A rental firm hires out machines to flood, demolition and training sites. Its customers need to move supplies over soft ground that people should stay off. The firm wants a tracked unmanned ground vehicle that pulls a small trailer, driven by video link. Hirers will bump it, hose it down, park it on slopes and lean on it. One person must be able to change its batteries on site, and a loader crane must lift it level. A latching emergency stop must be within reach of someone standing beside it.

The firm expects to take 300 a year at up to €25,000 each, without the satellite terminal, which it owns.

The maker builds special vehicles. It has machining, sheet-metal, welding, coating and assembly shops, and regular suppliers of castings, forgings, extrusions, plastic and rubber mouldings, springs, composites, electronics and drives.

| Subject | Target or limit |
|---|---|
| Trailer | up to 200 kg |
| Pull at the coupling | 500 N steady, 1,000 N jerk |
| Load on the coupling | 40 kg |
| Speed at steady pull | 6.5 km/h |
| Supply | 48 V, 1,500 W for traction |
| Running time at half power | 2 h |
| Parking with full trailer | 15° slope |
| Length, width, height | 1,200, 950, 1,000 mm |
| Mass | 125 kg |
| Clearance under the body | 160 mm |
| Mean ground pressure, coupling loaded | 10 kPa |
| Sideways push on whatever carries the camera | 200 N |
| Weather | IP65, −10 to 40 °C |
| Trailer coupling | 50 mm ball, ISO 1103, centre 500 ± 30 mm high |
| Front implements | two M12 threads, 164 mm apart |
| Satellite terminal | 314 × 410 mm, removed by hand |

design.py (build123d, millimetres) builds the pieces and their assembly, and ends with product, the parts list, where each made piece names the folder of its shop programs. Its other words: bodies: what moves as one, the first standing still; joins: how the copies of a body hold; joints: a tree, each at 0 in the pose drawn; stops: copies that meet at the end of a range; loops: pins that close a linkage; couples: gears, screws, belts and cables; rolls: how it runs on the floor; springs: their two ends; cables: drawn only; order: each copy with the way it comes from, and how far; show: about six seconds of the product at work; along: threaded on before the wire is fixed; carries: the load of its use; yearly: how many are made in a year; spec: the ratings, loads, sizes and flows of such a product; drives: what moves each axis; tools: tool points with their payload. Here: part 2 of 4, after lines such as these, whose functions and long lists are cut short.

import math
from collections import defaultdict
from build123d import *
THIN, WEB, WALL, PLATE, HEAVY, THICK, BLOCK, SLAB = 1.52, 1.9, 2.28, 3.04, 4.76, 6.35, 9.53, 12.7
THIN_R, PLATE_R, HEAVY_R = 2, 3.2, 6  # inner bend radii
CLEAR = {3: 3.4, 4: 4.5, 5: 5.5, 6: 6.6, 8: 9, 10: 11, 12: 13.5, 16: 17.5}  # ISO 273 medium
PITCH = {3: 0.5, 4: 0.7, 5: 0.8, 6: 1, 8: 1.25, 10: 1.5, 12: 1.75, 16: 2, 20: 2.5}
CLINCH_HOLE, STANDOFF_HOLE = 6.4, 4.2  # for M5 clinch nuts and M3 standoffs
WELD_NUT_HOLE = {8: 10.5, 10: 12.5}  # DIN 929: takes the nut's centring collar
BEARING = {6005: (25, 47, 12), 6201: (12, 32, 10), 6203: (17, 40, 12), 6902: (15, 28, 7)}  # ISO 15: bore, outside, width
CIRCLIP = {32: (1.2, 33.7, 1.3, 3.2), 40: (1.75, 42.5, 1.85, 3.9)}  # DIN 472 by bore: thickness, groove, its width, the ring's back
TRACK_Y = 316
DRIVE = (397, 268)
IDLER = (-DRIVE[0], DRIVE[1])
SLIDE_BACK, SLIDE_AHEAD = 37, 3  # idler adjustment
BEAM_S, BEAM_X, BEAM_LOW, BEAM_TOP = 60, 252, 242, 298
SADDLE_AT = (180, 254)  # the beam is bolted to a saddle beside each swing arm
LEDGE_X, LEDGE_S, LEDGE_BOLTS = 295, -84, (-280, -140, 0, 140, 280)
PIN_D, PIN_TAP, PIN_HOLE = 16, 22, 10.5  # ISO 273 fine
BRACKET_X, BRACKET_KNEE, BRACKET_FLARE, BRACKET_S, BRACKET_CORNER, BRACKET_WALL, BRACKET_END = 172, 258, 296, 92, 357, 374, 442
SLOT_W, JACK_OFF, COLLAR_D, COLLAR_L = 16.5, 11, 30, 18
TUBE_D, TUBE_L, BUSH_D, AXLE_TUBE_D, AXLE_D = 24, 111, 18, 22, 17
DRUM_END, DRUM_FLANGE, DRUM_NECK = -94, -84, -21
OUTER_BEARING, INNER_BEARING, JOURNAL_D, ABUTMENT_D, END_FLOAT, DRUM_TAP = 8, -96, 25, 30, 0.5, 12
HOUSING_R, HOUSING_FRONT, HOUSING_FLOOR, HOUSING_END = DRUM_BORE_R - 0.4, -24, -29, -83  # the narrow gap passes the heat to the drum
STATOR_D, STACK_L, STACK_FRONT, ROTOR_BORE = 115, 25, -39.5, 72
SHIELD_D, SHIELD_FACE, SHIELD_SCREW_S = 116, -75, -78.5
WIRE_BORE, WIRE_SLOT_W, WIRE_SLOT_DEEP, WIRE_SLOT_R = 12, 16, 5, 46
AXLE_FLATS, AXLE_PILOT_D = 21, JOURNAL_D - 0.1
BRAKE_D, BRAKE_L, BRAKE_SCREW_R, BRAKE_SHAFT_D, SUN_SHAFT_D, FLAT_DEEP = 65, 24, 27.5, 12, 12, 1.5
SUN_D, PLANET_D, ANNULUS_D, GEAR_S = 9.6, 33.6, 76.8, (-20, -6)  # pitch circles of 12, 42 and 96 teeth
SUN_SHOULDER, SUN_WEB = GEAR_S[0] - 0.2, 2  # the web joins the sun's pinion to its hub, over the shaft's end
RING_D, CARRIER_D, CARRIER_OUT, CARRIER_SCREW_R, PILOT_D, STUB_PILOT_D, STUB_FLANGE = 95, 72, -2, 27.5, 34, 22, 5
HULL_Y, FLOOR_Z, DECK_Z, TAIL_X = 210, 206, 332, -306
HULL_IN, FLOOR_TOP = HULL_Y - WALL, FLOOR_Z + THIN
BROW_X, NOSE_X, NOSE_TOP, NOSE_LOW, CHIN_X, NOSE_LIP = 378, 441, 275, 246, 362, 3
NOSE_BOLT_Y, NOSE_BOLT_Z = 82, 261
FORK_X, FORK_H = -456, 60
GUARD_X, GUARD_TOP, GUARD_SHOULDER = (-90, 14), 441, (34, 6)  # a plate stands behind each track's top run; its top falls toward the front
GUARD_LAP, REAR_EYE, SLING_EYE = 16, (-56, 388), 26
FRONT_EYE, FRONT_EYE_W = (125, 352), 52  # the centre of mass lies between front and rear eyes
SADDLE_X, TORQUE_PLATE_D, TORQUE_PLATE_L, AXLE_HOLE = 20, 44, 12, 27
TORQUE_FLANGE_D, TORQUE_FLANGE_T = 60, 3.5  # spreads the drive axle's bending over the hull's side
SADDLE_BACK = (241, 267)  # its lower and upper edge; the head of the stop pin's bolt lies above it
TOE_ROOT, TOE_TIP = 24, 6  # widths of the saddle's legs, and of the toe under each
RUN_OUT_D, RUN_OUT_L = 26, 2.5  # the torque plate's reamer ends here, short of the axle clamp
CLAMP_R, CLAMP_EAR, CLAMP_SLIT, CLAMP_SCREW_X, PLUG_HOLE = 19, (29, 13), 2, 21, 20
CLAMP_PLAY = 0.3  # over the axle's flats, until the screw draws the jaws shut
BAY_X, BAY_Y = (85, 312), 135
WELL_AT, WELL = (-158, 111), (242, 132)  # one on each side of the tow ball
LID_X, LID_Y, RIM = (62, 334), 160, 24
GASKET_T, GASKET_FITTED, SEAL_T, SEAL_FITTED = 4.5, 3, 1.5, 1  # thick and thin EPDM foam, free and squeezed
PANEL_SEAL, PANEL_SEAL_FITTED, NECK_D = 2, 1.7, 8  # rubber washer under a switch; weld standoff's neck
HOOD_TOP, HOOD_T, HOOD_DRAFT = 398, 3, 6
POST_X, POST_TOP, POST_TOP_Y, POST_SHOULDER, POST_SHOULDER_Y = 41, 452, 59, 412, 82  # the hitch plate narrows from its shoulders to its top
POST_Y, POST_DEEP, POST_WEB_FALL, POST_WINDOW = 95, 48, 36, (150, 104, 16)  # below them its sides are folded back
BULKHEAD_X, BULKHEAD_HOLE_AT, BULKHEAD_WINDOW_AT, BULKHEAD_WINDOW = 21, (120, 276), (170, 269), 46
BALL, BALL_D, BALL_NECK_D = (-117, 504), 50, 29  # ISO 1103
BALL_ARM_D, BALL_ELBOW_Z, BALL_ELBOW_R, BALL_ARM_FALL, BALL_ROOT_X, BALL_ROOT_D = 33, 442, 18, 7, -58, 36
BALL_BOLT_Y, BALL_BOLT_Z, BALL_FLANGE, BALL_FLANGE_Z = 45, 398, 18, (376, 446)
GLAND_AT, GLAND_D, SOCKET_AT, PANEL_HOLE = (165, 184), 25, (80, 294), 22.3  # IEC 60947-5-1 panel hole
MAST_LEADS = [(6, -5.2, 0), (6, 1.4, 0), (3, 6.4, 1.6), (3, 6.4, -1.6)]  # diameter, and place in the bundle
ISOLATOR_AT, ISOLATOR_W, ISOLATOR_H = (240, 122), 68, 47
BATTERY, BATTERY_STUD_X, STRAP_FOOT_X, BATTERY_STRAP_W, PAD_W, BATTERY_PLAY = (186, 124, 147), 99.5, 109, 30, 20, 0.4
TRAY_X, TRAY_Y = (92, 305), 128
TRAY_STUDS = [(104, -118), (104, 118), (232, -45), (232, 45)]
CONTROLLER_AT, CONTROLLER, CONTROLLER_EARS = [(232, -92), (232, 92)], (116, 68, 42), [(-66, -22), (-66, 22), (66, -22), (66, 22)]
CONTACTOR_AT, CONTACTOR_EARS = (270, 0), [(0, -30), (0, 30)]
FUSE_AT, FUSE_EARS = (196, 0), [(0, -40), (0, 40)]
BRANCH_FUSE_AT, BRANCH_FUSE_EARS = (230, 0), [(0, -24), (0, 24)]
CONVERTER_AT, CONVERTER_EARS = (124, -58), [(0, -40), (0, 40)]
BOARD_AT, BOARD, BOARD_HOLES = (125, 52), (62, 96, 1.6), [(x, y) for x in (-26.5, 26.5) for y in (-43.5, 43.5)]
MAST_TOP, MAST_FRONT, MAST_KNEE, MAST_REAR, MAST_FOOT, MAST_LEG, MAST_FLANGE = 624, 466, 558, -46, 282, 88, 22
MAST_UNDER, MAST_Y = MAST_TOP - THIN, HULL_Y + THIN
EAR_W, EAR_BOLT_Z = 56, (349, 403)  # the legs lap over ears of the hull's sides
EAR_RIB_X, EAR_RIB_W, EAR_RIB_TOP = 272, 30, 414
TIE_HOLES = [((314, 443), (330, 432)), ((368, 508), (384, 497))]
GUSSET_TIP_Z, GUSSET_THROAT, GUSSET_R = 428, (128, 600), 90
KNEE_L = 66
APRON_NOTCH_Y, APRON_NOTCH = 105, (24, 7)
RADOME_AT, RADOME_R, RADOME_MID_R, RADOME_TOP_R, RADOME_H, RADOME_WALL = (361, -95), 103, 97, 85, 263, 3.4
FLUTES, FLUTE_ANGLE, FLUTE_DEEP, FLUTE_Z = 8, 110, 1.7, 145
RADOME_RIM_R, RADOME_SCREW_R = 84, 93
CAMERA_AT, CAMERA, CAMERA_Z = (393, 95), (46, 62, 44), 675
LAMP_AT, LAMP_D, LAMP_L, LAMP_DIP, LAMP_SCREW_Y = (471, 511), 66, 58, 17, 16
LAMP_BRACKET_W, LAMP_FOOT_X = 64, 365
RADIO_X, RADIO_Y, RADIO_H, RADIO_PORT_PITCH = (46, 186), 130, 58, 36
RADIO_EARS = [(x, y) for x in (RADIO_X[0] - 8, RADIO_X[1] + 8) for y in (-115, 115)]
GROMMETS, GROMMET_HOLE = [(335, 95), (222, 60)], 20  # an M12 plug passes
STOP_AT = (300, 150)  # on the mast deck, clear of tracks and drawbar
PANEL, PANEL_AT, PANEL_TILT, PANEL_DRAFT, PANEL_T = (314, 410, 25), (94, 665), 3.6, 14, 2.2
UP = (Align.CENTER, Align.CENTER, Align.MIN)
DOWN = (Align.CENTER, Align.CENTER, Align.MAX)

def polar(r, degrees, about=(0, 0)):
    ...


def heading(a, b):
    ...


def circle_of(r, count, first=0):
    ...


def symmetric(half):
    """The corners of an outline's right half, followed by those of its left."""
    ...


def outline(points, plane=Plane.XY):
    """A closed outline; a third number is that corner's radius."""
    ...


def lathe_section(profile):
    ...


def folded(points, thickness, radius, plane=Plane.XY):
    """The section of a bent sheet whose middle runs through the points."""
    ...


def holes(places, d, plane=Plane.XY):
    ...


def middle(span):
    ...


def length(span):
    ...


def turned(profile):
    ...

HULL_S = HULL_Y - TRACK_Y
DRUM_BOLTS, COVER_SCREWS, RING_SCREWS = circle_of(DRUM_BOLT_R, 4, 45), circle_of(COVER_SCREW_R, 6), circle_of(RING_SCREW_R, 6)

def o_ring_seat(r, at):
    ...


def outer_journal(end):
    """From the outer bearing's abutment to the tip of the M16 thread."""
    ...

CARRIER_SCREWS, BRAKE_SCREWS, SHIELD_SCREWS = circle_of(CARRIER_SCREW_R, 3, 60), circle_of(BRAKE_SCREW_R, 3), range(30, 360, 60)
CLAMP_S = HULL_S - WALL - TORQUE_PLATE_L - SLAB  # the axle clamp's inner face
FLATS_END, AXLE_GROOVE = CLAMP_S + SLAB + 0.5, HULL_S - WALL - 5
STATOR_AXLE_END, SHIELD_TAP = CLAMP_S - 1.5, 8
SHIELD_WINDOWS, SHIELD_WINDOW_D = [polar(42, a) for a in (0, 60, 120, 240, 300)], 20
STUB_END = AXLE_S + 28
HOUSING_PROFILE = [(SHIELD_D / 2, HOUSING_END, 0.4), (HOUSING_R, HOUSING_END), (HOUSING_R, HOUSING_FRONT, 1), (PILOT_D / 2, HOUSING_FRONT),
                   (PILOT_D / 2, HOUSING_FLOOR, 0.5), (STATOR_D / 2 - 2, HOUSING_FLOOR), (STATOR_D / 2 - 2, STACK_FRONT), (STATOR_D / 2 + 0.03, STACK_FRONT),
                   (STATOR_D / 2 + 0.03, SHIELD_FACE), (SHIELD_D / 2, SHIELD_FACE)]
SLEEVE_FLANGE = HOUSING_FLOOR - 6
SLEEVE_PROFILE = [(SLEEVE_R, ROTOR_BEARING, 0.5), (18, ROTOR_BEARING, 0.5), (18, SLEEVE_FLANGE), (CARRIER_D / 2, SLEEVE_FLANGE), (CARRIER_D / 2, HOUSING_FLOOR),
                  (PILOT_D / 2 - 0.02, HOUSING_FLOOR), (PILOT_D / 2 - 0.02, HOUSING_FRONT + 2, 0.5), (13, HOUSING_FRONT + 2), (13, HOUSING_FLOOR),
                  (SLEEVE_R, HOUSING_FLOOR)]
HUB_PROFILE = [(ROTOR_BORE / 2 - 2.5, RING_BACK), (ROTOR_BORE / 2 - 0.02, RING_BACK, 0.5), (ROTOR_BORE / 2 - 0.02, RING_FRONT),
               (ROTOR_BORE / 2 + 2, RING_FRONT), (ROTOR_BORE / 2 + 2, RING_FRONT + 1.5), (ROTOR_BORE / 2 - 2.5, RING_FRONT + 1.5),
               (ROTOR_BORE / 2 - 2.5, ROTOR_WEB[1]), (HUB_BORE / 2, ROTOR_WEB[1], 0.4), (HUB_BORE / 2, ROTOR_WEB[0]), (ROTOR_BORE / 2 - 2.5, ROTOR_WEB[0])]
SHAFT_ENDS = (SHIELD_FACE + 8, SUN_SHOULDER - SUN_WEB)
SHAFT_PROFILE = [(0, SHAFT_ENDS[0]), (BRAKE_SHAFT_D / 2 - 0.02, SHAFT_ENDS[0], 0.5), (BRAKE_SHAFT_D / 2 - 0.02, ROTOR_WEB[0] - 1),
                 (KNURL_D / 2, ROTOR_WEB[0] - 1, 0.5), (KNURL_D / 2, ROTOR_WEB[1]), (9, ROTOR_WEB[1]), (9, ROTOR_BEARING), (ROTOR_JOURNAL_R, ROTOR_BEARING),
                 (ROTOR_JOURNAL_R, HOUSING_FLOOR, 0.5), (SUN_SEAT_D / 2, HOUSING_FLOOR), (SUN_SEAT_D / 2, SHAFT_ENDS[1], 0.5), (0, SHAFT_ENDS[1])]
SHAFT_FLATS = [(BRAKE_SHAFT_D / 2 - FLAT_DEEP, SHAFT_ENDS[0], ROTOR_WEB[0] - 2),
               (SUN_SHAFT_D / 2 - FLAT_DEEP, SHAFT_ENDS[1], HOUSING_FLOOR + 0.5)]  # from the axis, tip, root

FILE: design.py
STATOR_AXLE_PROFILE = [(WIRE_BORE / 2, STATOR_AXLE_END, 0.5), (AXLE_PILOT_D / 2, STATOR_AXLE_END, 1), *o_ring_seat(AXLE_PILOT_D / 2, AXLE_GROOVE),
                       (AXLE_PILOT_D / 2, HULL_S - 2), (JOURNAL_D / 2, HULL_S), (JOURNAL_D / 2, DRUM_FLANGE), (ABUTMENT_D / 2, DRUM_FLANGE),
                       (ABUTMENT_D / 2, HOUSING_END), (SHIELD_D / 2 - 0.06, HOUSING_END), (SHIELD_D / 2 - 0.06, SHIELD_FACE, 0.3),
                       (WIRE_BORE / 2 + 12, SHIELD_FACE), (WIRE_BORE / 2, SHIELD_FACE - 12)]
STUB_PROFILE = [(0, CARRIER_OUT - 2), (STUB_PILOT_D / 2 - 0.02, CARRIER_OUT - 2, 0.5), (STUB_PILOT_D / 2 - 0.02, CARRIER_OUT), (CARRIER_D / 2, CARRIER_OUT),
                (CARRIER_D / 2, STUB_FLANGE, 0.3), (ABUTMENT_D / 2, STUB_FLANGE), *outer_journal(STUB_END)]


def radial(angle, r, z):
    """A plane at that radius whose normal points outward."""
    return Plane((*polar(r, angle), z), x_dir=(0, 0, 1), z_dir=(*polar(1, angle), 0))


def make_motor_housing():
    with BuildPart() as housing:
        revolve(lathe_section(HOUSING_PROFILE), Axis.Z)
        extrude(holes(CARRIER_SCREWS, CLEAR[6], Plane.XY.offset(HOUSING_FLOOR)), amount=HOUSING_FRONT - HOUSING_FLOOR, mode=Mode.SUBTRACT)
        with Locations(*[radial(a, HOUSING_R, SHIELD_SCREW_S) for a in SHIELD_SCREWS]):
            CounterSinkHole(CLEAR[3] / 2, 2.24 * 3 / 2, 5, 90)
    return housing.part


def make_bearing_sleeve():
    with BuildPart() as sleeve:
        revolve(lathe_section(SLEEVE_PROFILE), Axis.Z)
        extrude(holes(CARRIER_SCREWS, 6, Plane.XY.offset(SLEEVE_FLANGE)), amount=HOUSING_FLOOR - SLEEVE_FLANGE, mode=Mode.SUBTRACT)
    return sleeve.part


def make_rotor_hub():
    return turned(HUB_PROFILE)


def make_rotor_shaft():
    with BuildPart() as shaft:
        revolve(lathe_section(SHAFT_PROFILE), Axis.Z)
        for off, tip, root in SHAFT_FLATS:  # for the brake's hub and the sun gear
            with Locations((off + 2, 0, (tip + root) / 2)):
                Box(4, SUN_SHAFT_D, abs(tip - root), mode=Mode.SUBTRACT)
    return shaft.part


def make_stator_axle():
    with BuildPart() as axle:
        revolve(lathe_section(STATOR_AXLE_PROFILE), Axis.Z)
        with Locations(*[(0, side * (AXLE_FLATS / 2 + 2), FLATS_END) for side in (-1, 1)]):  # the hull's clamp squeezes these and takes the torque
            Box(JOURNAL_D, 4, FLATS_END - STATOR_AXLE_END, align=DOWN, mode=Mode.SUBTRACT)
        with BuildSketch(Plane.XY.offset(SHIELD_FACE)):  # the leads pass under the brake
            SlotCenterPoint((-WIRE_SLOT_R / 2, 0), (0, 0), WIRE_SLOT_W)
        extrude(amount=-WIRE_SLOT_DEEP, mode=Mode.SUBTRACT)
        extrude(holes(SHIELD_WINDOWS, SHIELD_WINDOW_D, Plane.XY.offset(HOUSING_END)), amount=SHIELD_FACE - HOUSING_END, mode=Mode.SUBTRACT)
        extrude(holes(BRAKE_SCREWS, 3, Plane.XY.offset(HOUSING_END)), amount=SHIELD_FACE - HOUSING_END, mode=Mode.SUBTRACT)
        with Locations(*[radial(a, SHIELD_D / 2, SHIELD_SCREW_S) for a in SHIELD_SCREWS]):
            Hole(3 / 2, SHIELD_TAP)
            Hole((3 - PITCH[3]) / 2, SHIELD_TAP + 2)
    return axle.part


def make_stub_axle():
    with BuildPart() as stub:
        revolve(lathe_section(STUB_PROFILE), Axis.Z)
        with Locations(*[(x, y, STUB_FLANGE) for x, y in CARRIER_SCREWS]):
            CounterSinkHole(CLEAR[6] / 2, 2.24 * 6 / 2, STUB_FLANGE - CARRIER_OUT, 90)
    return stub.part


# ---------------------------------------------------------------- hull

def shifted(places, by):
    return [(x + by[0], y + by[1]) for x, y in places]


def screw_rows(span, half_width):
    """Three screws down each side of a cover."""
    return [(x, side * half_width) for x in (span[0], middle(span), span[1]) for side in (-1, 1)]


def leg_edge(z, behind=0):
    """The point at that height on the mast leg's front edge, or so far behind it."""
    return MAST_FOOT - behind + (z - DECK_Z) / math.tan(math.radians(MAST_LEAN)), z


MAST_LEAN = heading((MAST_FOOT, DECK_Z), (MAST_FRONT, MAST_KNEE))
EAR_BOLTS = [leg_edge(z, MAST_LEG / 2) for z in EAR_BOLT_Z]
WELLS, HOOD = [(WELL_AT[0], side * WELL_AT[1]) for side in (-1, 1)], (WELL[0] + 2 * RIM, WELL[1] + 2 * RIM)
LID_ENDS = (LID_X[0] + 11, LID_X[1] - 11)
LID_SCREWS = screw_rows(LID_ENDS, LID_Y - 12) + [(x, 0) for x in LID_ENDS]
HOOD_HOLES = screw_rows((9 - HOOD[0] / 2, HOOD[0] / 2 - 9), HOOD[1] / 2 - 9)
HOOD_SCREWS = [at for well in WELLS for at in shifted(HOOD_HOLES, well)]
STRAP_HOLES = [(-BATTERY_STUD_X, 0), (BATTERY_STUD_X, 0)]
BATTERY_STUDS = [at for well in WELLS for at in shifted(STRAP_HOLES, well)]
POST_LINE = [(POST_X - POST_DEEP, -POST_Y + HEAVY / 2), (POST_X - HEAVY / 2, -POST_Y + HEAVY / 2), (POST_X - HEAVY / 2, POST_Y - HEAVY / 2),
             (POST_X - POST_DEEP, POST_Y - HEAVY / 2)]
LID_Z = DECK_Z + GASKET_FITTED
TRAY_TOP, LID_TOP = FLOOR_TOP + WALL, LID_Z + WALL
ISOLATOR_SCREWS = [(ISOLATOR_AT[0] + x, ISOLATOR_AT[1] + y) for x in (-25, 25) for y in (-25, 6)]
ISOLATOR_WINDOW_AT, ISOLATOR_WINDOW = (ISOLATOR_AT[0], ISOLATOR_AT[1] - 10), (42, 22, 8)
ISOLATOR_STUDS = [(ISOLATOR_WINDOW_AT[0] + x, ISOLATOR_WINDOW_AT[1]) for x in (-10.5, 10.5)]
ISOLATOR_BLOCK, ISOLATOR_STUD_L = 14, 14  # its insulating block reaches through the lid, and the lugs lie well below it
CHIN = [(CHIN_X, FLOOR_Z + THIN / 2), (NOSE_X - THIN - 0.45, NOSE_LOW + THIN / 2)]
CLAMP_X, CLAMP_Y = DRIVE[0] + CLAMP_SCREW_X, TRACK_Y + CLAMP_S + SLAB / 2


def under_clamp(side):
    """On the chin's outer face, straight below an axle clamp's screw."""
    slope = heading(*CHIN)
    x, z = polar(THIN / 2, slope - 90, (CLAMP_X, CHIN[0][1] + (CLAMP_X - CHIN_X) * math.tan(math.radians(slope))))
    return Plane((x, side * CLAMP_Y, z), x_dir=(0, 1, 0), z_dir=(polar(1, slope - 90)[0], 0, polar(1, slope - 90)[1]))


def make_hull_side():
    fork_top, fork_low = IDLER[1] + FORK_H / 2, IDLER[1] - FORK_H / 2
    with BuildPart() as side:
        with BuildSketch():
            add(outline([(TAIL_X - 4, FLOOR_Z - NOSE_LIP), (CHIN_X + 1, FLOOR_Z - NOSE_LIP, 10), (NOSE_X + NOSE_LIP, NOSE_LOW - 2, 8),
                         (NOSE_X + NOSE_LIP, NOSE_TOP + 2, 8), (BROW_X + 5, DECK_Z, 10), (TAIL_X - 4, DECK_Z), (-BRACKET_WALL, fork_top, 20),
                         (FORK_X, fork_top, 15), (FORK_X, fork_low, 15), (-BRACKET_WALL, fork_low, 20)]))
            SlotCenterPoint(EAR_BOLTS[0], EAR_BOLTS[1], EAR_W)
            with Locations(*EAR_BOLTS):
                Circle(CLEAR[8] / 2, mode=Mode.SUBTRACT)
            SlotCenterPoint((FRONT_EYE[0], DECK_Z), FRONT_EYE, FRONT_EYE_W)
            with Locations(FRONT_EYE):  # for one of four slings from a spreader
                Circle(SLING_EYE / 2, mode=Mode.SUBTRACT)
            with Locations((IDLER[0] + (SLIDE_AHEAD - SLIDE_BACK) / 2, IDLER[1])):  # the idler's axle slides here
                SlotOverall(SLIDE_AHEAD + SLIDE_BACK + 16, SLOT_W, mode=Mode.SUBTRACT)
            with Locations(DRIVE):
                Circle(AXLE_HOLE / 2, mode=Mode.SUBTRACT)
        extrude(amount=WALL)
    return side.part


def make_guard_plate():
    """Stands out of the deck, and keeps the trailer's drawbar off the track. Its foot laps the inside of the hull's side."""
    (rear, front), (run, fall), foot = GUARD_X, GUARD_SHOULDER, DECK_Z - GUARD_LAP
    with BuildPart() as guard:
        extrude(outline([(rear, foot), (front, foot), (front, GUARD_TOP - fall, 10), (front - run, GUARD_TOP, 100), (rear, GUARD_TOP, 10)]), amount=WALL,
                dir=(0, 0, 1))
        extrude(holes([REAR_EYE], SLING_EYE), amount=WALL, mode=Mode.SUBTRACT)  # for a sling
    return guard.part


def make_hull_floor():
    """Rear wall, floor and chin."""
    half, rear = THIN / 2, Plane.YZ.offset(TAIL_X)
    line = [(TAIL_X + half, DECK_Z - THIN), (TAIL_X + half, FLOOR_Z + half), *CHIN]
    with BuildPart() as floor:
        extrude(folded(line, THIN, THIN_R, Plane.XZ), amount=HULL_IN, both=True)
        extrude(holes([SOCKET_AT], PANEL_HOLE, rear), amount=THIN, mode=Mode.SUBTRACT)
        for places, d in ((TRAY_STUDS, 5), (BATTERY_STUDS, 6)):  # these place the weld studs
            extrude(holes(places, d + STUD_PLAY, Plane.XY.offset(FLOOR_Z)), amount=THIN, mode=Mode.SUBTRACT)
        for side in (-1, 1):  # a straight key reaches each axle clamp's screw
            extrude(holes([(0, 0)], PLUG_HOLE + 0.2, under_clamp(side)), amount=-THIN, mode=Mode.SUBTRACT)
    return floor.part


def make_hull_deck():
    """Deck, brow and nose."""
    half, under = THIN / 2, Plane.XY.offset(DECK_Z - THIN)
    line = [(TAIL_X, DECK_Z - half), (BROW_X, DECK_Z - half), (NOSE_X - half, NOSE_TOP), (NOSE_X - half, NOSE_LOW)]
    with BuildPart() as deck:
        extrude(folded(line, THIN, THIN_R, Plane.XZ), amount=HULL_IN, both=True)
        with BuildSketch(under):
            with Locations((middle(BAY_X), 0)):
                RectangleRounded(length(BAY_X), 2 * BAY_Y, 8)
            with Locations(*WELLS):
                RectangleRounded(*WELL, 8)
            with Locations(*[(EAR_RIB_X, side * HULL_IN) for side in (-1, 1)]):  # welded shut round the ribs
                Rectangle(WEB + 0.4, 2 * EAR_RIB_W + 0.4)
            with Locations(*[(middle(GUARD_X), side * HULL_IN) for side in (-1, 1)]):  # and round the guard plates
                Rectangle(length(GUARD_X) + 0.4, 2 * WALL)
        extrude(amount=THIN, mode=Mode.SUBTRACT)
        slot = [(POST_LINE[0][0] - 0.2, POST_LINE[0][1]), *POST_LINE[1:3], (POST_LINE[3][0] - 0.2, POST_LINE[3][1])]
        extrude(folded(slot, HEAVY + 0.4, HEAVY_R - 0.2, under), amount=THIN, dir=(0, 0, 1), mode=Mode.SUBTRACT)
        for places, d in ((LID_SCREWS + HOOD_SCREWS, NECK_D + 0.3), ([GLAND_AT], GLAND_D + 0.2)):
            extrude(holes(places, d, under), amount=THIN, mode=Mode.SUBTRACT)
        extrude(holes([(side * NOSE_BOLT_Y, NOSE_BOLT_Z) for side in (-1, 1)], CLEAR[12], Plane.YZ.offset(NOSE_X)), amount=-THIN, mode=Mode.SUBTRACT)
    return deck.part


TORQUE_HUB_L = TORQUE_PLATE_L - TORQUE_FLANGE_T
TORQUE_PLATE_PROFILE = [(JOURNAL_D / 2, RUN_OUT_L), (RUN_OUT_D / 2, RUN_OUT_L), (RUN_OUT_D / 2, 0), (TORQUE_PLATE_D / 2, 0),
                        (TORQUE_PLATE_D / 2, TORQUE_HUB_L, 1), (TORQUE_FLANGE_D / 2, TORQUE_HUB_L), (TORQUE_FLANGE_D / 2, TORQUE_PLATE_L),
                        (JOURNAL_D / 2, TORQUE_PLATE_L, 1)]


def make_torque_plate():
    """Its flange is welded all round inside the hull's side; it pilots the drive's axle, whose O-ring seals in it."""
    return turned(TORQUE_PLATE_PROFILE)


def clamp_blank():
    reach, high = CLAMP_EAR
    with BuildPart() as blank:
        with BuildSketch():
            Circle(CLAMP_R)
            Rectangle(reach, 2 * high, align=(Align.MIN, Align.CENTER))
            with BuildSketch(mode=Mode.SUBTRACT):
                Circle(JOURNAL_D / 2 + 0.2)
                Rectangle(2 * JOURNAL_D, AXLE_FLATS + CLAMP_PLAY, mode=Mode.INTERSECT)
            Rectangle(reach, CLAMP_SLIT, align=(Align.MIN, Align.CENTER), mode=Mode.SUBTRACT)
        extrude(amount=SLAB)
    return blank.part


def make_axle_clamp():
    """Its back is welded to the torque plate; the screw draws both jaws on to the axle's flats."""
    with BuildPart() as clamp:
        add(clamp_blank())
        for d, way in ((CLEAR[8], 1), (8, -1)):
            extrude(holes([(CLAMP_SCREW_X, SLAB / 2)], d, Plane.XZ), amount=way * CLAMP_EAR[1], mode=Mode.SUBTRACT)
    return clamp.part


def make_ear_rib():
    """Drawn inward from the hull's side."""
    with BuildPart() as rib:
        extrude(outline([(0, FLOOR_TOP), (EAR_RIB_W, FLOOR_TOP), (EAR_RIB_W, DECK_Z + 20), (8, EAR_RIB_TOP, 3), (0, EAR_RIB_TOP)]), amount=WEB,
                dir=(0, 0, 1))
    return rib.part


LEDGE_W = TRACK_Y - BEAM_S - HULL_Y


def make_ledge():
    with BuildPart() as ledge:
        extrude(outline([(-LEDGE_X, 0), (LEDGE_X, 0), (LEDGE_X, LEDGE_W - 1, 6), (-LEDGE_X, LEDGE_W - 1, 6)]), amount=WALL, dir=(0, 0, 1))
        extrude(holes([(x, LEDGE_S - HULL_S) for x in LEDGE_BOLTS], WELD_NUT_HOLE[10]), amount=WALL, mode=Mode.SUBTRACT)
        with BuildSketch(), Locations((middle(LEDGE_BOLTS[1:3]), LEDGE_W), (middle(LEDGE_BOLTS[2:4]), LEDGE_W)):  # relieved between the middle bolts
            RectangleRounded(100, 64, 15)
        extrude(amount=WALL, mode=Mode.SUBTRACT)
    return ledge.part


def make_saddle():
    """Stands on the hull's side (y = 0); the beam's inner plate is bolted to its back."""
    line = [(-SADDLE_X, 0), (-SADDLE_X, LEDGE_W - PLATE / 2), (SADDLE_X, LEDGE_W - PLATE / 2), (SADDLE_X, 0)]
    leg = [(0, FLOOR_Z), (TOE_TIP, FLOOR_Z), (TOE_ROOT, SADDLE_BACK[0]), (TOE_ROOT, BEAM_TOP - WALL), (0, BEAM_TOP - WALL)]
    with BuildPart() as saddle:
        extrude(folded(line, PLATE, PLATE_R, Plane.XY.offset(SADDLE_BACK[0])), amount=length(SADDLE_BACK), dir=(0, 0, 1))
        for x in (-SADDLE_X, SADDLE_X):  # each leg runs from the ledge down to where the floor backs the hull's side
            extrude(outline(leg, Plane.YZ.offset(x)), amount=PLATE / 2, both=True)
        extrude(holes([(0, SADDLE_AT[1])], CLEAR[10], Plane.XZ.offset(-LEDGE_W)), amount=PLATE, mode=Mode.SUBTRACT)
    return saddle.part


def make_jack_lug():
    with BuildPart() as lug:
        extrude(outline([(-15, 0), (15, 0), (15, 2 * JACK_OFF + 1, 8), (-15, 2 * JACK_OFF + 1, 8)]), amount=BLOCK, dir=(0, 0, 1))
        extrude(holes([(0, JACK_OFF)], 8), amount=BLOCK, mode=Mode.SUBTRACT)
    return lug.part


def make_hitch_post():
    """A plain plate with sloping edges; lower down it is a channel, which runs through the deck to the floor."""
    rear, bend = POST_X - POST_DEEP, POST_X - HEAVY - HEAVY_R
    with BuildPart() as post:
        extrude(folded(POST_LINE, HEAVY, HEAVY_R, Plane.XY.offset(FLOOR_TOP)), amount=POST_SHOULDER - FLOOR_TOP, dir=(0, 0, 1))
        extrude(outline([(rear, POST_SHOULDER - POST_WEB_FALL), (bend - 3 * HEAVY, POST_SHOULDER), (rear, POST_SHOULDER)], Plane.XZ), amount=POST_Y, both=True,
                mode=Mode.SUBTRACT)
        extrude(outline(symmetric([(POST_SHOULDER_Y, POST_SHOULDER), (POST_TOP_Y, POST_TOP, 4)]), Plane.YZ.offset(POST_X)), amount=HEAVY, dir=(-1, 0, 0))
        with BuildSketch(Plane.YZ.offset(POST_X)):
            with Locations(*[(side * BALL_BOLT_Y, BALL_BOLT_Z) for side in (-1, 1)]):
                Circle(CLEAR[16] / 2)
            with Locations((0, (FLOOR_Z + DECK_Z) / 2)):  # lightening window
                RectangleRounded(*POST_WINDOW)
        extrude(amount=-HEAVY, mode=Mode.SUBTRACT)
    return post.part


def make_bulkhead():
    """Drawn in (y, z)."""
    with BuildPart() as bulkhead:
        with BuildSketch():
            with Locations((POST_Y, FLOOR_TOP)):
                Rectangle(HULL_IN - POST_Y, DECK_Z - THIN - FLOOR_TOP, align=Align.MIN)
            with Locations(BULKHEAD_HOLE_AT):
                Circle(30.2 / 2, mode=Mode.SUBTRACT)
            with Locations(BULKHEAD_WINDOW_AT):  # lightening hole
                Circle(BULKHEAD_WINDOW / 2, mode=Mode.SUBTRACT)
        extrude(amount=WEB)
    return bulkhead.part


def make_lid():
    with BuildPart() as lid:
        with BuildSketch():
            with Locations((middle(LID_X), 0)):
                RectangleRounded(length(LID_X), 2 * LID_Y, 6)
            with Locations(ISOLATOR_WINDOW_AT):
                RectangleRounded(*ISOLATOR_WINDOW, mode=Mode.SUBTRACT)
        extrude(amount=WALL)
        extrude(holes(LID_SCREWS, CLEAR[5]), amount=WALL, mode=Mode.SUBTRACT)
        extrude(holes(ISOLATOR_SCREWS, CLEAR[4]), amount=WALL, mode=Mode.SUBTRACT)
    return lid.part


def frame_gasket(outer, inner, screws, outer_x=0, inner_x=0):
    """The standoffs that stand in its holes set how far it is squeezed."""
    with BuildPart() as gasket:
        with BuildSketch():
            with Locations((outer_x, 0)):
                RectangleRounded(*outer, 6)
            with Locations((inner_x, 0)):
                RectangleRounded(*inner, 8, mode=Mode.SUBTRACT)
        extrude(amount=GASKET_T)
        extrude(holes(screws, NECK_D + 0.3), amount=GASKET_T, mode=Mode.SUBTRACT)
    return gasket.part


def make_lid_gasket():
    return frame_gasket((length(LID_X), 2 * LID_Y), (length(BAY_X), 2 * BAY_Y), LID_SCREWS, middle(LID_X), middle(BAY_X))


def make_hood_gasket():
    return frame_gasket(HOOD, WELL, HOOD_HOLES)


def make_isolator_gasket():
    with BuildPart() as gasket:
        with BuildSketch():
            with Locations(ISOLATOR_AT):
                RectangleRounded(ISOLATOR_W, ISOLATOR_W, 6)
            with Locations(ISOLATOR_WINDOW_AT):
                RectangleRounded(*ISOLATOR_WINDOW, mode=Mode.SUBTRACT)
        extrude(amount=SEAL_T)
        extrude(holes(ISOLATOR_SCREWS, WASHER[5][1] + 0.3), amount=SEAL_T, mode=Mode.SUBTRACT)  # a washer in each hole sets the squeeze
    return gasket.part


def drafted_block(long, wide, high, draft, corner, edge):
    """A former's plug: drafted sides, round corners and a round top edge."""
    with BuildPart() as block:
        with BuildSketch():
            Rectangle(long, wide)
        extrude(amount=high, taper=draft)
        fillet(block.edges().filter_by(Plane.XY, reverse=True), corner)
        fillet(block.faces().sort_by(Axis.Z)[-1].edges(), edge)
    return block.part


def hood_plug(skin=0):
    return drafted_block(WELL[0] + 2 * skin, WELL[1] + 2 * skin, HOOD_TOP - LID_Z - HOOD_T + skin, HOOD_DRAFT, 20 + skin, 8 + skin)


HOOD_HOLE_D = NECK_D + 1  # the standoffs take the screws' pull, and leave the plastic room to grow


def make_battery_hood():
    with BuildPart() as hood:
        with BuildSketch():
            Rectangle(*HOOD)
        extrude(amount=HOOD_T)
        add(hood_plug(HOOD_T))
        add(hood_plug(), mode=Mode.SUBTRACT)
        extrude(holes(HOOD_HOLES, HOOD_HOLE_D), amount=HOOD_T, mode=Mode.SUBTRACT)
    return hood.part


BATTERY_Z = FLOOR_TOP + THIN + GASKET_FITTED
PAD = (BATTERY[0] - 8, BATTERY[1] - 8)
PAD_WINDOW = (PAD[0] - 2 * PAD_W, PAD[1] - 2 * PAD_W)


def make_battery_tray():
    reach = BATTERY[1] / 2 + BATTERY_PLAY + THIN / 2
    with BuildPart() as tray:
        extrude(folded([(-reach, 25), (-reach, THIN / 2), (reach, THIN / 2), (reach, 25)], THIN, THIN_R, Plane.YZ), amount=STRAP_FOOT_X, both=True)
        extrude(holes(STRAP_HOLES, 6 + TRAY_PLAY), amount=THIN, mode=Mode.SUBTRACT)
        with BuildSketch():
            RectangleRounded(*PAD_WINDOW, 10)
        extrude(amount=THIN, mode=Mode.SUBTRACT)
    return tray.part


def make_battery_pad():
    with BuildPart() as pad:
        with BuildSketch():
            RectangleRounded(*PAD, 10)
            RectangleRounded(*PAD_WINDOW, 10, mode=Mode.SUBTRACT)
        extrude(amount=GASKET_T)
    return pad.part


def make_battery_strap():
    """Wing nuts draw it down on two posts, and it presses the battery into its pad."""
    with BuildPart() as strap:
        with BuildSketch():
            RectangleRounded(2 * STRAP_FOOT_X, BATTERY_STRAP_W, 6)
        extrude(amount=WEB)
        extrude(holes(STRAP_HOLES, CLEAR[6]), amount=WEB, mode=Mode.SUBTRACT)
    return strap.part


UNIT_STUDS = [p for ears, at in [*[(CONTROLLER_EARS, at) for at in CONTROLLER_AT], (CONTACTOR_EARS, CONTACTOR_AT), (FUSE_EARS, FUSE_AT),
                                 (BRANCH_FUSE_EARS, BRANCH_FUSE_AT), (CONVERTER_EARS, CONVERTER_AT)] for p in shifted(ears, at)]


def make_electrics_tray():
    with BuildPart() as tray:
        with BuildSketch():
            with Locations((middle(TRAY_X), 0)):
                RectangleRounded(length(TRAY_X), 2 * TRAY_Y, 6)
        extrude(amount=WALL)
        for places, d in ((TRAY_STUDS, 5 + TRAY_PLAY), (UNIT_STUDS, 5), (shifted(BOARD_HOLES, BOARD_AT), STANDOFF_HOLE)):
            extrude(holes(places, d), amount=WALL, mode=Mode.SUBTRACT)
    return tray.part


def make_vehicle_board():
    with BuildPart() as board:
        Box(*BOARD, align=UP)
        extrude(holes(BOARD_HOLES, 3.2), amount=BOARD[2], mode=Mode.SUBTRACT)
    return board.part


# ---------------------------------------------------------------- mast

RADOME_SCREWS = circle_of(RADOME_SCREW_R, 4, 30)
DECK_WINDOW = (-26, 22)
CAMERA_SCREWS = [(0, -16), (0, 16)]
LAMP_BACK = polar(-LAMP_L, -LAMP_DIP, LAMP_AT)


def edge_flange(start, end, wide):
    """A flange that rises from the web's edge; the web lies to the left of start to end."""
    along = (Vector(*end) - Vector(*start)).normalized()
    plane = Plane((*start, 0), x_dir=(along.Y, -along.X, 0), z_dir=-along)
    reach = THIN_R + THIN / 2
    with BuildPart() as flange:
        extrude(folded([(-1, THIN / 2), (reach, THIN / 2), (reach, wide)], THIN, THIN_R, plane), amount=math.dist(start, end), dir=along)
    return flange.part


def make_right_mast_leg():
    """Drawn in (x, z) on its outer face; the flanges turn inward."""
    bend, head = THIN + THIN_R, MAST_FRONT - MAST_LEG
    inset = bend / math.sin(math.radians(MAST_LEAN))
    front, rear, low = MAST_FRONT - THIN, MAST_LEG - inset, DECK_Z + bend
    knee = MAST_KNEE + (inset - THIN) * math.tan(math.radians(MAST_LEAN))
    with BuildPart() as leg:
        extrude(outline([leg_edge(low, rear), leg_edge(low, inset), (front, knee), (front, MAST_UNDER - 3), (front - 3, MAST_UNDER), (head, MAST_UNDER),
                         (head, MAST_KNEE + 6), leg_edge(MAST_KNEE, rear)]), amount=THIN, dir=(0, 0, 1))
        add(edge_flange(leg_edge(low + 3, inset), leg_edge(MAST_KNEE + 1, inset), MAST_FLANGE))
        add(edge_flange(leg_edge(MAST_KNEE - 4, rear), leg_edge(low + 3, rear), MAST_FLANGE))
        extrude(holes([hole for pair in TIE_HOLES for hole in pair], 5), amount=THIN, mode=Mode.SUBTRACT)
        extrude(holes(EAR_BOLTS, WELD_NUT_HOLE[8]), amount=THIN, mode=Mode.SUBTRACT)
        mirror(about=Plane.XY, mode=Mode.REPLACE)
    return leg.part


def make_left_mast_leg():
    with BuildPart() as leg:
        add(make_right_mast_leg())
        mirror(about=Plane.XY, mode=Mode.REPLACE)
    return leg.part

def make_mast_gusset():
    lap = MAST_FRONT - MAST_LEG + 18
    with BuildPart() as gusset:
        extrude(outline([(MAST_REAR, MAST_UNDER), (MAST_REAR, GUSSET_THROAT[1], 3), (*GUSSET_THROAT, GUSSET_R), leg_edge(GUSSET_TIP_Z, MAST_LEG),
                         leg_edge(MAST_KNEE + 4, MAST_LEG), (lap, MAST_KNEE + 4), (lap, MAST_UNDER)]), amount=THIN, dir=(0, 0, 1))
    return gusset.part


def make_mast_knee():
    """Lies in the corner between leg and apron, and stiffens the mast against a push from the side.."""
    with BuildPart() as knee:
        extrude(outline([(0, 6), (6, 0), (KNEE_L, 0), (KNEE_L, 4), (4, KNEE_L), (0, KNEE_L)]), amount=THIN, dir=(0, 0, 1))
    return knee.part


def make_mast_deck():
    half, under = THIN / 2, Plane.XY.offset(MAST_UNDER)
    with BuildPart() as deck:
        extrude(folded([(MAST_REAR, MAST_TOP - half), (MAST_FRONT - half, MAST_TOP - half), (MAST_FRONT - half, MAST_KNEE)], THIN, THIN_R, Plane.XZ),
                amount=MAST_Y, both=True)
        for places, d in ((shifted(RADOME_SCREWS, RADOME_AT), CLEAR[5]), ([RADOME_AT], 16.3), (shifted(CAMERA_SCREWS, CAMERA_AT), CLINCH_HOLE), (RADIO_EARS, 5),
                          (GROMMETS, GROMMET_HOLE + 0.2), ([STOP_AT], PANEL_HOLE)):
            extrude(holes(places, d, under), amount=THIN, mode=Mode.SUBTRACT)
        with BuildSketch(under), Locations((middle(DECK_WINDOW), 0)):  # under the terminal
            RectangleRounded(length(DECK_WINDOW), 2 * RADIO_Y, 10)
        extrude(amount=THIN, mode=Mode.SUBTRACT)
        with BuildSketch(Plane.YZ.offset(MAST_FRONT)):
            with Locations(*[(side * APRON_NOTCH_Y, MAST_KNEE) for side in (-1, 1)]):
                Rectangle(APRON_NOTCH[0], 2 * APRON_NOTCH[1])
        extrude(amount=-THIN, mode=Mode.SUBTRACT)
    return deck.part


def make_lamp_bracket():
    centre = polar(-PLATE / 2, -LAMP_DIP, LAMP_BACK)
    top = MAST_UNDER - PLATE / 2
    knee = polar((top - centre[1]) / math.cos(math.radians(LAMP_DIP)), 90 - LAMP_DIP, centre)
    face = Plane((LAMP_BACK[0], 0, LAMP_BACK[1]), x_dir=(0, 1, 0), z_dir=(polar(1, -LAMP_DIP)[0], 0, polar(1, -LAMP_DIP)[1]))
    with BuildPart() as bracket:
        extrude(folded([(LAMP_FOOT_X, top), knee, polar(-20, 90 - LAMP_DIP, centre)], PLATE, PLATE_R, Plane.XZ), amount=LAMP_BRACKET_W / 2, both=True)
        extrude(holes([(-LAMP_SCREW_Y, 0), (LAMP_SCREW_Y, 0)], CLEAR[5], face), amount=-PLATE, mode=Mode.SUBTRACT)
        extrude(holes([(0, 0)], 12, face), amount=-PLATE, mode=Mode.SUBTRACT)
    return bracket.part


def make_camera_bracket():
    wall, high = CAMERA[1] / 2 + WALL / 2, CAMERA_Z - MAST_TOP
    with BuildPart() as bracket:
        extrude(folded([(-wall, high + 10), (-wall, WALL / 2), (wall, WALL / 2), (wall, high + 10)], WALL, PLATE_R, Plane.YZ), amount=18, both=True)
        extrude(outline([(-18, -1), (18, -1), (18, 12), (9, high + 9, 7), (-9, high + 9, 7), (-18, 12)], Plane.XZ), amount=2 * wall, both=True,
                mode=Mode.INTERSECT)
        extrude(holes([(0, high)], CLEAR[4], Plane.XZ), amount=2 * wall, both=True, mode=Mode.SUBTRACT)
        extrude(holes(CAMERA_SCREWS, CLEAR[5]), amount=WALL, mode=Mode.SUBTRACT)
    return bracket.part


def radome_section(wall):
    top = RADOME_H - wall
    with BuildSketch(Plane.XZ) as section:
        with BuildLine():
            ThreePointArc((RADOME_R - wall, 0), (RADOME_MID_R - wall, RADOME_H / 2), (RADOME_TOP_R - wall, top))
            Polyline((RADOME_TOP_R - wall, top), (0, top), (0, 0), (RADOME_R - wall, 0))
        make_face()
        fillet(section.vertices().group_by(Axis.Y)[-1].sort_by(Axis.X)[-1], 5 - wall)
    return section.sketch


def radome_skin():
    side = radome_section(0).edges().filter_by(GeomType.CIRCLE).sort_by(SortBy.LENGTH)[-1]
    spot = side.param_at_point(side.intersect(Plane.XY.offset(FLUTE_Z)).vertices()[0])
    along = side.tangent_at(spot)
    normal = Vector(abs(along.Z), 0, abs(along.X))
    root = Plane(side.position_at(spot) - normal * FLUTE_DEEP, x_dir=normal, z_dir=along)
    flute = extrude(outline([(0, 0, 1), polar(8, -FLUTE_ANGLE / 2), polar(8, FLUTE_ANGLE / 2)], root), amount=RADOME_H / 2, both=True, mode=Mode.PRIVATE)
    with BuildPart() as skin:
        revolve(radome_section(0), Axis.Z)
        with PolarLocations(0, FLUTES):  # a straight groove in the bellied wall tapers at both ends
            add(flute, mode=Mode.SUBTRACT)
    return skin.part


def make_radome():
    with BuildPart() as radome:
        add(radome_skin())
        revolve(radome_section(RADOME_WALL), Axis.Z, mode=Mode.SUBTRACT)
    return radome.part


def make_radome_ring():
    """Bonded into the radome's mouth."""
    with BuildPart() as base:
        Cylinder(RADOME_R - RADOME_WALL - 0.2, THICK, align=UP)
        Hole(RADOME_RIM_R)
        extrude(holes(RADOME_SCREWS, 5), amount=THICK, mode=Mode.SUBTRACT)
    return base.part


def make_radome_gasket():
    with BuildPart() as gasket:
        Cylinder(RADOME_R - 1, SEAL_T, align=UP)
        Hole(RADOME_RIM_R)
        extrude(holes(RADOME_SCREWS, WASHER[5][1] + 0.3), amount=SEAL_T, mode=Mode.SUBTRACT)  # a washer in each hole sets the squeeze
    return gasket.part


def panel_plug(skin=0, skirt=0):
    inset = PANEL_T - skin - skirt * math.tan(math.radians(PANEL_DRAFT))
    return Pos(0, 0, -skirt) * drafted_block(PANEL[0] - 2 * inset, PANEL[1] - 2 * inset, PANEL[2] - PANEL_T + skin + skirt, PANEL_DRAFT, 14 + skin, 2.5 + skin)


def make_terminal_cover():
    with BuildPart() as cover:
        add(panel_plug(PANEL_T))
        add(panel_plug(), mode=Mode.SUBTRACT)
    return cover.part


# ---------------------------------------------------------------- standard parts

HEXAGON = {5: (8, 4.7), 6: (10, 5.2), 8: (13, 6.8), 12: (18, 10.8), 16: (24, 14.8), 20: (30, 18)}  # across flats, nut's height
LOCK_NUT_H = {5: 6.2, 12: 14.4, 16: 19.6}
THIN_NUT_H, TALL_NUT_H = {8: 4, 16: 8, 20: 10}, 12
HEX_HEAD_H = {8: 5.3, 12: 7.5, 16: 10}
FLANGE_HEAD = {8: (13, 8.1, 18, 1.2), 10: (15, 9.2, 22.3, 1.5)}  # across flats, height, flange, its edge
SOCKET_HEAD = {3: (5.5, 2.5), 4: (7, 3), 8: (13, 6), 10: (16, 8)}  # diameter, key
WELD_NUT = {8: (14, 6.5, 0.9), 10: (17, 8, 1.15)}  # across flats, height, collar
WELD_STUD = {5: (12, 2, 16), 6: (14, 2.2, 12)}  # DIN 34817: head, its height, shank
STUD_PLAY, TRAY_PLAY = 0.2, 1.5  # round a weld stud, in the floor and in the tray that it holds
CLOSED_NUT = {5: (11, 8, 10), 12: (19, 21, 17)}  # diameter, height, thread's depth
WASHER = {5: (5.3, 10, 1), 12: (13, 24, 2.5), 16: (17, 30, 3)}
LARGE_WASHER = {5: (5.3, 15, 1), 10: (10.5, 30, 2.5)}
GROMMET = {20: (15, 25, 2, THIN), 30: (24, 37, 2.2, WEB)}  # by hole: bore, flange, its thickness, panel
BONDED_SEAL, STANDOFF_H, EAR_T = (4.1, 7, 1), 10, 3
BATTERY_POST_L, POST_THREAD = GASKET_FITTED + BATTERY[2], 12


def hexagon(flats, high):
    edge = 0.062 * flats
    with BuildPart() as head:
        with BuildSketch():
            RegularPolygon(flats / 2, 6, major_radius=False)
        extrude(amount=high)
        revolve(lathe_section([(0, 0), (flats / 2, 0), (0.58 * flats, edge), (0.58 * flats, high - edge), (flats / 2, high), (0, high)]), Axis.Z,
                mode=Mode.INTERSECT)
    return head.part


def shank(d, long):
    return lathe_section([(0, -long), (d / 2, -long, min(0.12 * d, 0.6)), (d / 2, 0), (0, 0)])


def key_socket(flats, top):
    with BuildSketch(Plane.XY.offset(top)) as socket:
        RegularPolygon(flats / 2, 6, major_radius=False)
    return socket.sketch


def make_hex_bolt(d, long):
    with BuildPart() as bolt:
        add(hexagon(HEXAGON[d][0], HEX_HEAD_H[d]))
        revolve(shank(d, long), Axis.Z)
    return bolt.part


def make_flange_bolt(d, long):
    flats, high, flange, edge = FLANGE_HEAD[d]
    with BuildPart() as bolt:
        add(hexagon(flats, high))
        revolve(lathe_section([(0, 0), (flange / 2, 0), (flange / 2, edge), (flats / 2 - 0.2, edge + 0.22 * (flange - flats)), (0, edge)]), Axis.Z)
        revolve(shank(d, long), Axis.Z)
    return bolt.part


def make_cap_screw(d, long):
    head, key = SOCKET_HEAD[d]
    with BuildPart() as screw:
        revolve(lathe_section([(0, 0), (head / 2, 0), (head / 2, d, 0.1 * d), (0, d)]), Axis.Z)
        revolve(shank(d, long), Axis.Z)
        extrude(key_socket(key, d), amount=-0.55 * d, mode=Mode.SUBTRACT)
    return screw.part


def make_button_screw(d, long):
    high = 0.55 * d
    with BuildPart() as screw:
        with BuildSketch(Plane.XZ):
            with BuildLine():
                Polyline((0.38 * d, high), (0, high), (0, 0), (0.95 * d, 0), (0.95 * d, 0.15 * high))
                ThreePointArc((0.95 * d, 0.15 * high), (0.71 * d, 0.66 * high), (0.38 * d, high))
            make_face()
        revolve(axis=Axis.Z)
        revolve(shank(d, long), Axis.Z)
        extrude(key_socket(0.5 * d + 0.5, high), amount=-0.6 * high, mode=Mode.SUBTRACT)
    return screw.part


def make_countersunk_screw(d, long):
    with BuildPart() as screw:
        revolve(lathe_section([(0, 0), (0, -0.62 * d), (d / 2, -0.62 * d), (1.12 * d, 0)]), Axis.Z)
        revolve(shank(d, long), Axis.Z)
        extrude(key_socket(2 * d / 3, 0), amount=-0.44 * d, mode=Mode.SUBTRACT)
    return screw.part


def nut(d, flats, high):
    with BuildPart() as piece:
        add(hexagon(flats, high))
        Hole(d / 2)
    return piece.part


def make_thin_nut(d):
    return nut(d, HEXAGON[d][0], THIN_NUT_H[d])


def make_weld_nut(d):
    flats, high, collar = WELD_NUT[d]
    with BuildPart() as piece:
        add(hexagon(flats, high))
        Cylinder(WELD_NUT_HOLE[d] / 2 - 0.1, collar, align=DOWN)
        Hole(d / 2)
    return piece.part


def make_wing_nut():
    with BuildPart() as piece:
        Cone(6, 4.8, 7.8, align=UP)
        wing = [(5.5, 2.8), (11.4, 7.2), (15, 13.8), (10.2, 15.6), (4, 7.8)]
        extrude(outline(wing + [(-x, z) for x, z in reversed(wing)], Plane.XZ), amount=1.2, both=True)
        Hole(3)
    return piece.part


def make_battery_post():
    with BuildPart() as post:
        add(hexagon(HEXAGON[6][0], BATTERY_POST_L))
        Cylinder(3, POST_THREAD, align=UP, mode=Mode.SUBTRACT)
        with Locations((0, 0, BATTERY_POST_L)):
            add(make_stud(6, POST_THREAD))
    return post.part


def make_washer_screw(d, long):
    """A button screw with a large washer that is captive under its head."""
    _, outside, thick = LARGE_WASHER[d]
    with BuildPart() as screw:
        Cylinder(outside / 2, thick, align=UP)
        with Locations((0, 0, thick)):
            add(make_button_screw(d, long))
    return screw.part


def make_lock_nut(d):
    flats, high = HEXAGON[d]
    with BuildPart() as piece:
        add(hexagon(flats, high))
        revolve(lathe_section([(0, high), (0.47 * flats, high), (0.4 * flats, LOCK_NUT_H[d]), (0, LOCK_NUT_H[d])]), Axis.Z)
        Hole(d / 2)
    return piece.part


def ring(bore, outside, high):
    with BuildPart() as piece:
        Cylinder(outside / 2, high, align=UP)
        Hole(bore / 2)
    return piece.part


def make_clinch_nut():
    return turned([(2.5, -0.9), (CLINCH_HOLE / 2, -0.9), (CLINCH_HOLE / 2, 0), (4.35, 0), (4.35, 2), (2.5, 2)])


def make_closed_nut(d, neck=0):
    """Welded on all round, so that water doesn't pass its thread. A neck goes through the sheet and stands proud of it."""
    outside, high, deep = CLOSED_NUT[d]
    pilot = [(NECK_D / 2, -neck, 0.3), (NECK_D / 2, 0)] if neck else []
    return turned([(d / 2, -neck), *pilot, (outside / 2, 0), (outside / 2, high, 1), (0, high), (0, deep - neck), (d / 2, deep - neck)])


def make_weld_stud(d):
    """Its shank passes the sheet from below; a ring projection on its head is welded flat, and seals the hole."""
    head, high, long = WELD_STUD[d]
    return turned([(0, -high), (head / 2, -high, 0.5), (head / 2, 0), (d / 2, 0), (d / 2, long, 0.6), (0, long)])


def make_stud(d, long):
    return turned([(0, 0), (d / 2, 0), (d / 2, long, 0.6), (0, long)])


def make_inner_ring(number):
    bore, outside, wide = BEARING[number]
    race = (bore + 0.32 * (outside - bore)) / 2
    return turned([(bore / 2, 0, 0.35), (race, 0), (race, wide), (bore / 2, wide, 0.35)])


def make_outer_ring(number):
    bore, outside, wide = BEARING[number]
    seal, race = (bore + 0.32 * (outside - bore)) / 2 + 0.05, (outside - 0.3 * (outside - bore)) / 2
    return turned([(race, 0), (outside / 2, 0, 0.35), (outside / 2, wide, 0.35), (race, wide), (race, wide - 0.3), (seal, wide - 0.3), (seal, 0.3),
                   (race, 0.3)])


def make_o_ring(bore):
    with BuildPart() as cord:
        Torus(bore / 2 + 1, 1)
    return cord.part


def make_shaft_seal():
    """25 x 40 x 7 with a dust lip; the air side lies on z = 0."""
    return turned([(19.5, 0), (20, 0.7), (20, 6.3), (19.5, 7), (18, 7), (18, 2), (14.6, 2), (14.6, 6.6), (14.1, 6.6), (12.5, 5), (13.9, 2), (13.9, 1.3),
                   (12.5, 0.7), (12.5, 0.3), (14, 0)])


def make_flanged_bush():
    return turned([(PIN_D / 2, -11), (BUSH_D / 2, -11, 0.5), (BUSH_D / 2, 0), (12, 0), (12, 1), (PIN_D / 2, 1, 0.3)])


def make_circlip(bore):
    thick, groove, _, back = CIRCLIP[bore]
    outer = groove / 2
    with BuildPart() as clip:
        with BuildSketch():
            Circle(outer)
            with Locations((0, -0.8)):
                Circle(outer - back + 0.8, mode=Mode.SUBTRACT)
            with Locations(*[(x, -math.sqrt((outer - 3.2)**2 - x**2)) for x in (-6, 6)]):
                Circle(2.9)
                Circle(1.25, mode=Mode.SUBTRACT)
            Rectangle(7, 2 * outer, align=(Align.CENTER, Align.MAX), mode=Mode.SUBTRACT)
        extrude(amount=thick)
    return clip.part


def make_grommet(hole):
    bore, flange, lip, panel = GROMMET[hole]
    with BuildPart() as grommet:
        revolve(outline([(bore / 2, -panel - lip, 0.4), (flange / 2, -panel - lip, 0.8), (flange / 2, -panel, 0.8), (hole / 2, -panel), (hole / 2, 0),
                         (flange / 2, 0, 0.8), (flange / 2, lip, 0.8), (bore / 2, lip, 0.4)], Plane.XZ), Axis.Z)
    return grommet.part


def make_blanking_plug():
    """Pushed in from outside; its bead springs out behind the sheet."""
    neck = PLUG_HOLE / 2
    return turned([(0, 0.5), (neck - 1.5, 0.5), (neck - 1.5, -THIN - 2.5), (neck - 0.3, -THIN - 2.5), (neck + 1, -THIN), (neck, -THIN), (neck, 0), (neck + 2.5, 0),
                   (neck + 2.5, 2, 1), (0, 2)])


def make_cable_tie():
    """Drawn shut through two holes in a sheet whose inner face is y = 0."""
    span, high = math.dist(*TIE_HOLES[0]) - 3, THIN + 6
    with BuildPart() as tie:
        with BuildSketch(), Locations((0, high / 2 - THIN)):
            RectangleRounded(span + 2.4, high + 2.4, 1.4)
            RectangleRounded(span, high, 0.2, mode=Mode.SUBTRACT)
        extrude(amount=1.8, both=True)
        with Locations((span / 2 - 2, high - THIN + 2.3)):
            Box(6.4, 4.6, 6.2)
    return tie.part


def make_gland():
    """Its seal is slit to each hole, and goes round the leads after their plugs have passed the body."""
    with BuildPart() as gland:
        with Locations((0, 0, 0), (0, 0, 9)):
            add(hexagon(30, 7))
        revolve(lathe_section([(0, -9), (GLAND_D / 2, -9, 0.7), (GLAND_D / 2, 16), (14.5, 16), (14.5, 27, 4), (0, 27)]), Axis.Z)
        for d, x, y in MAST_LEADS:
            with Locations((x, y)):
                Hole(d / 2)
    return gland.part


# ---------------------------------------------------------------- bought drive parts

WINDING_H, GAP_D = 6.5, 87


def make_stator_stack():
    with BuildPart() as stack:
        add(ring(GAP_D, STATOR_D, STACK_L))
        with PolarLocations(GAP_D / 2, 24):  # slot mouths
            Box(2.4, 1.2, STACK_L, align=UP, mode=Mode.SUBTRACT)
    return stack.part


def make_stator_windings():
    inner, outer = GAP_D / 2 + 1.3, STATOR_D / 2 - 2.8
    with BuildPart() as windings:
        for z, way in ((0, -1), (STACK_L, 1)):
            revolve(lathe_section([(inner, z), (outer, z), (outer, z + way * WINDING_H, 2), (inner, z + way * WINDING_H, 2)]), Axis.Z)
    return windings.part


def make_hall_board():
    with BuildPart() as board:
        with Locations((0, 0, STACK_L + WINDING_H)):
            add(ring(GAP_D + 1, STATOR_D - 10, 1.2))
            Box(STATOR_D, STATOR_D, 9, align=(Align.MAX, Align.CENTER, Align.CENTER), mode=Mode.SUBTRACT)
        with Locations((0, 0, STACK_L + 0.2)), PolarLocations(GAP_D / 2 + 0.65, 3, -8.5, 25.5):  # the three sensors
            Box(1, 2.8, WINDING_H, align=UP)
    return board.part


def make_magnet_ring():
    outer = GAP_D / 2 - 0.6
    with BuildPart() as rotor:
        with Locations((0, 0, -2)):
            add(ring(ROTOR_BORE, 2 * outer, STACK_L + 4))
            with PolarLocations(outer, 28):  # between the magnets
                Box(7, 0.5, STACK_L + 4, align=UP, mode=Mode.SUBTRACT)
    return rotor.part


def flatted_bore(d, plane):
    with BuildSketch(plane) as bore:
        Circle(d / 2)
        with Locations((d - FLAT_DEEP + 0.03, 0)):
            Rectangle(d, d, mode=Mode.SUBTRACT)
    return bore.sketch


BRAKE_DISCS, BRAKE_DISC_T = (BRAKE_L - 10.8, BRAKE_L - 5.6), 3


def make_brake_body():
    with BuildPart() as body:
        add(ring(18, BRAKE_D, BRAKE_L))
        with Locations(*[(0, 0, z - 0.1) for z in BRAKE_DISCS]):
            Cylinder(23.5, BRAKE_DISC_T + 0.2, align=UP, mode=Mode.SUBTRACT)
        with Locations(*[(x, y, BRAKE_L) for x, y in BRAKE_SCREWS]):
            CounterBoreHole(CLEAR[3] / 2, 3, 3)
    return body.part


def make_brake_disc():
    with BuildPart() as disc:
        with Locations((0, 0, 8)):
            Cylinder(8.5, BRAKE_L - 9.5, align=UP)
        with Locations(*[(0, 0, z) for z in BRAKE_DISCS]):
            Cylinder(23, BRAKE_DISC_T, align=UP)
        extrude(flatted_bore(BRAKE_SHAFT_D, Plane.XY), amount=BRAKE_L, mode=Mode.SUBTRACT)
    return disc.part


PLANETS = circle_of((SUN_D + PLANET_D) / 2, 3)  # gears are drawn at their pitch circles


def make_sun_gear():
    hub = HOUSING_FLOOR + 0.6
    with BuildPart() as sun:
        revolve(lathe_section([(0, hub), (10, hub), (10, SUN_SHOULDER), (SUN_D / 2 - 0.05, SUN_SHOULDER), (SUN_D / 2 - 0.05, GEAR_S[1]), (0, GEAR_S[1])]),
                Axis.Z)
        extrude(flatted_bore(SUN_SHAFT_D, Plane.XY.offset(hub)), amount=SHAFT_ENDS[1] - hub, mode=Mode.SUBTRACT)
    return sun.part


def make_planet_gear():
    return turned([(4.02, GEAR_S[0] + 0.1), (PLANET_D / 2 - 0.05, GEAR_S[0] + 0.1), (PLANET_D / 2 - 0.05, GEAR_S[1] - 0.1), (4.02, GEAR_S[1] - 0.1)])


def make_planet_carrier():
    with BuildPart() as carrier:
        with Locations((0, 0, HOUSING_FRONT)):
            add(ring(PILOT_D, CARRIER_D, GEAR_S[0] - HOUSING_FRONT))
        with Locations((0, 0, GEAR_S[1])):
            add(ring(STUB_PILOT_D, CARRIER_D, CARRIER_OUT - GEAR_S[1]))
        for places, d in ((PLANETS, 8), (CARRIER_SCREWS, 13)):
            extrude(holes(places, d, Plane.XY.offset(GEAR_S[0])), amount=length(GEAR_S))
        extrude(holes(CARRIER_SCREWS, CLEAR[6], Plane.XY.offset(HOUSING_FRONT)), amount=CARRIER_OUT - HOUSING_FRONT, mode=Mode.SUBTRACT)
    return carrier.part


def make_ring_gear():
    with BuildPart() as gear:
        with Locations((0, 0, GEAR_S[0])):
            add(ring(ANNULUS_D, RING_D - 0.04, length(GEAR_S)))
        extrude(holes(RING_SCREWS, 4, Plane.XY.offset(GEAR_S[0])), amount=length(GEAR_S), mode=Mode.SUBTRACT)
    return gear.part


# ---------------------------------------------------------------- bought equipment

def make_tow_ball():
    face, elbow, neck = POST_X - HEAVY, (BALL[0], BALL_ELBOW_Z), BALL_ELBOW_Z + BALL_ELBOW_R
    on_arm = lambda x: (x, BALL_ELBOW_Z - (x - BALL[0]) * math.tan(math.radians(BALL_ARM_FALL)))
    root, end, (low, top) = on_arm(BALL_ROOT_X), on_arm(face - BALL_FLANGE / 2), BALL_FLANGE_Z
    with BuildPart() as ball:
        with BuildLine(Plane.XZ) as arm:
            FilletPolyline((BALL[0], neck), elbow, end, radius=BALL_ELBOW_R)
        with BuildSketch(Plane((BALL[0], 0, neck))):
            Circle(BALL_ARM_D / 2)
        sweep(path=arm.line)
        with Locations(Pos(root[0], 0, root[1]) * Rot(0, 90 + BALL_ARM_FALL, 0)):  # the arm is thicker toward its flange
            Cylinder(BALL_ROOT_D / 2, math.dist(root, end), align=UP)
        with Locations((BALL[0], 0, neck)):
            Cone(BALL_ARM_D / 2, BALL_NECK_D / 2, 6, align=UP)
            Cylinder(BALL_NECK_D / 2, BALL[1] - neck, align=UP)
        with Locations((BALL[0], 0, BALL[1])):
            Sphere(BALL_D / 2, arc_size2=70, align=None)
        wing = BALL_BOLT_Y + 17
        extrude(outline(symmetric([(wing, low, 14), (wing, BALL_BOLT_Z + 14, 14), (BALL_ROOT_D / 2, top, 14)]), Plane.YZ.offset(face)), amount=BALL_FLANGE,
                dir=(-1, 0, 0))
        extrude(holes([(side * BALL_BOLT_Y, BALL_BOLT_Z) for side in (-1, 1)], CLEAR[16], Plane.YZ.offset(face)), amount=-BALL_FLANGE, mode=Mode.SUBTRACT)
    return ball.part
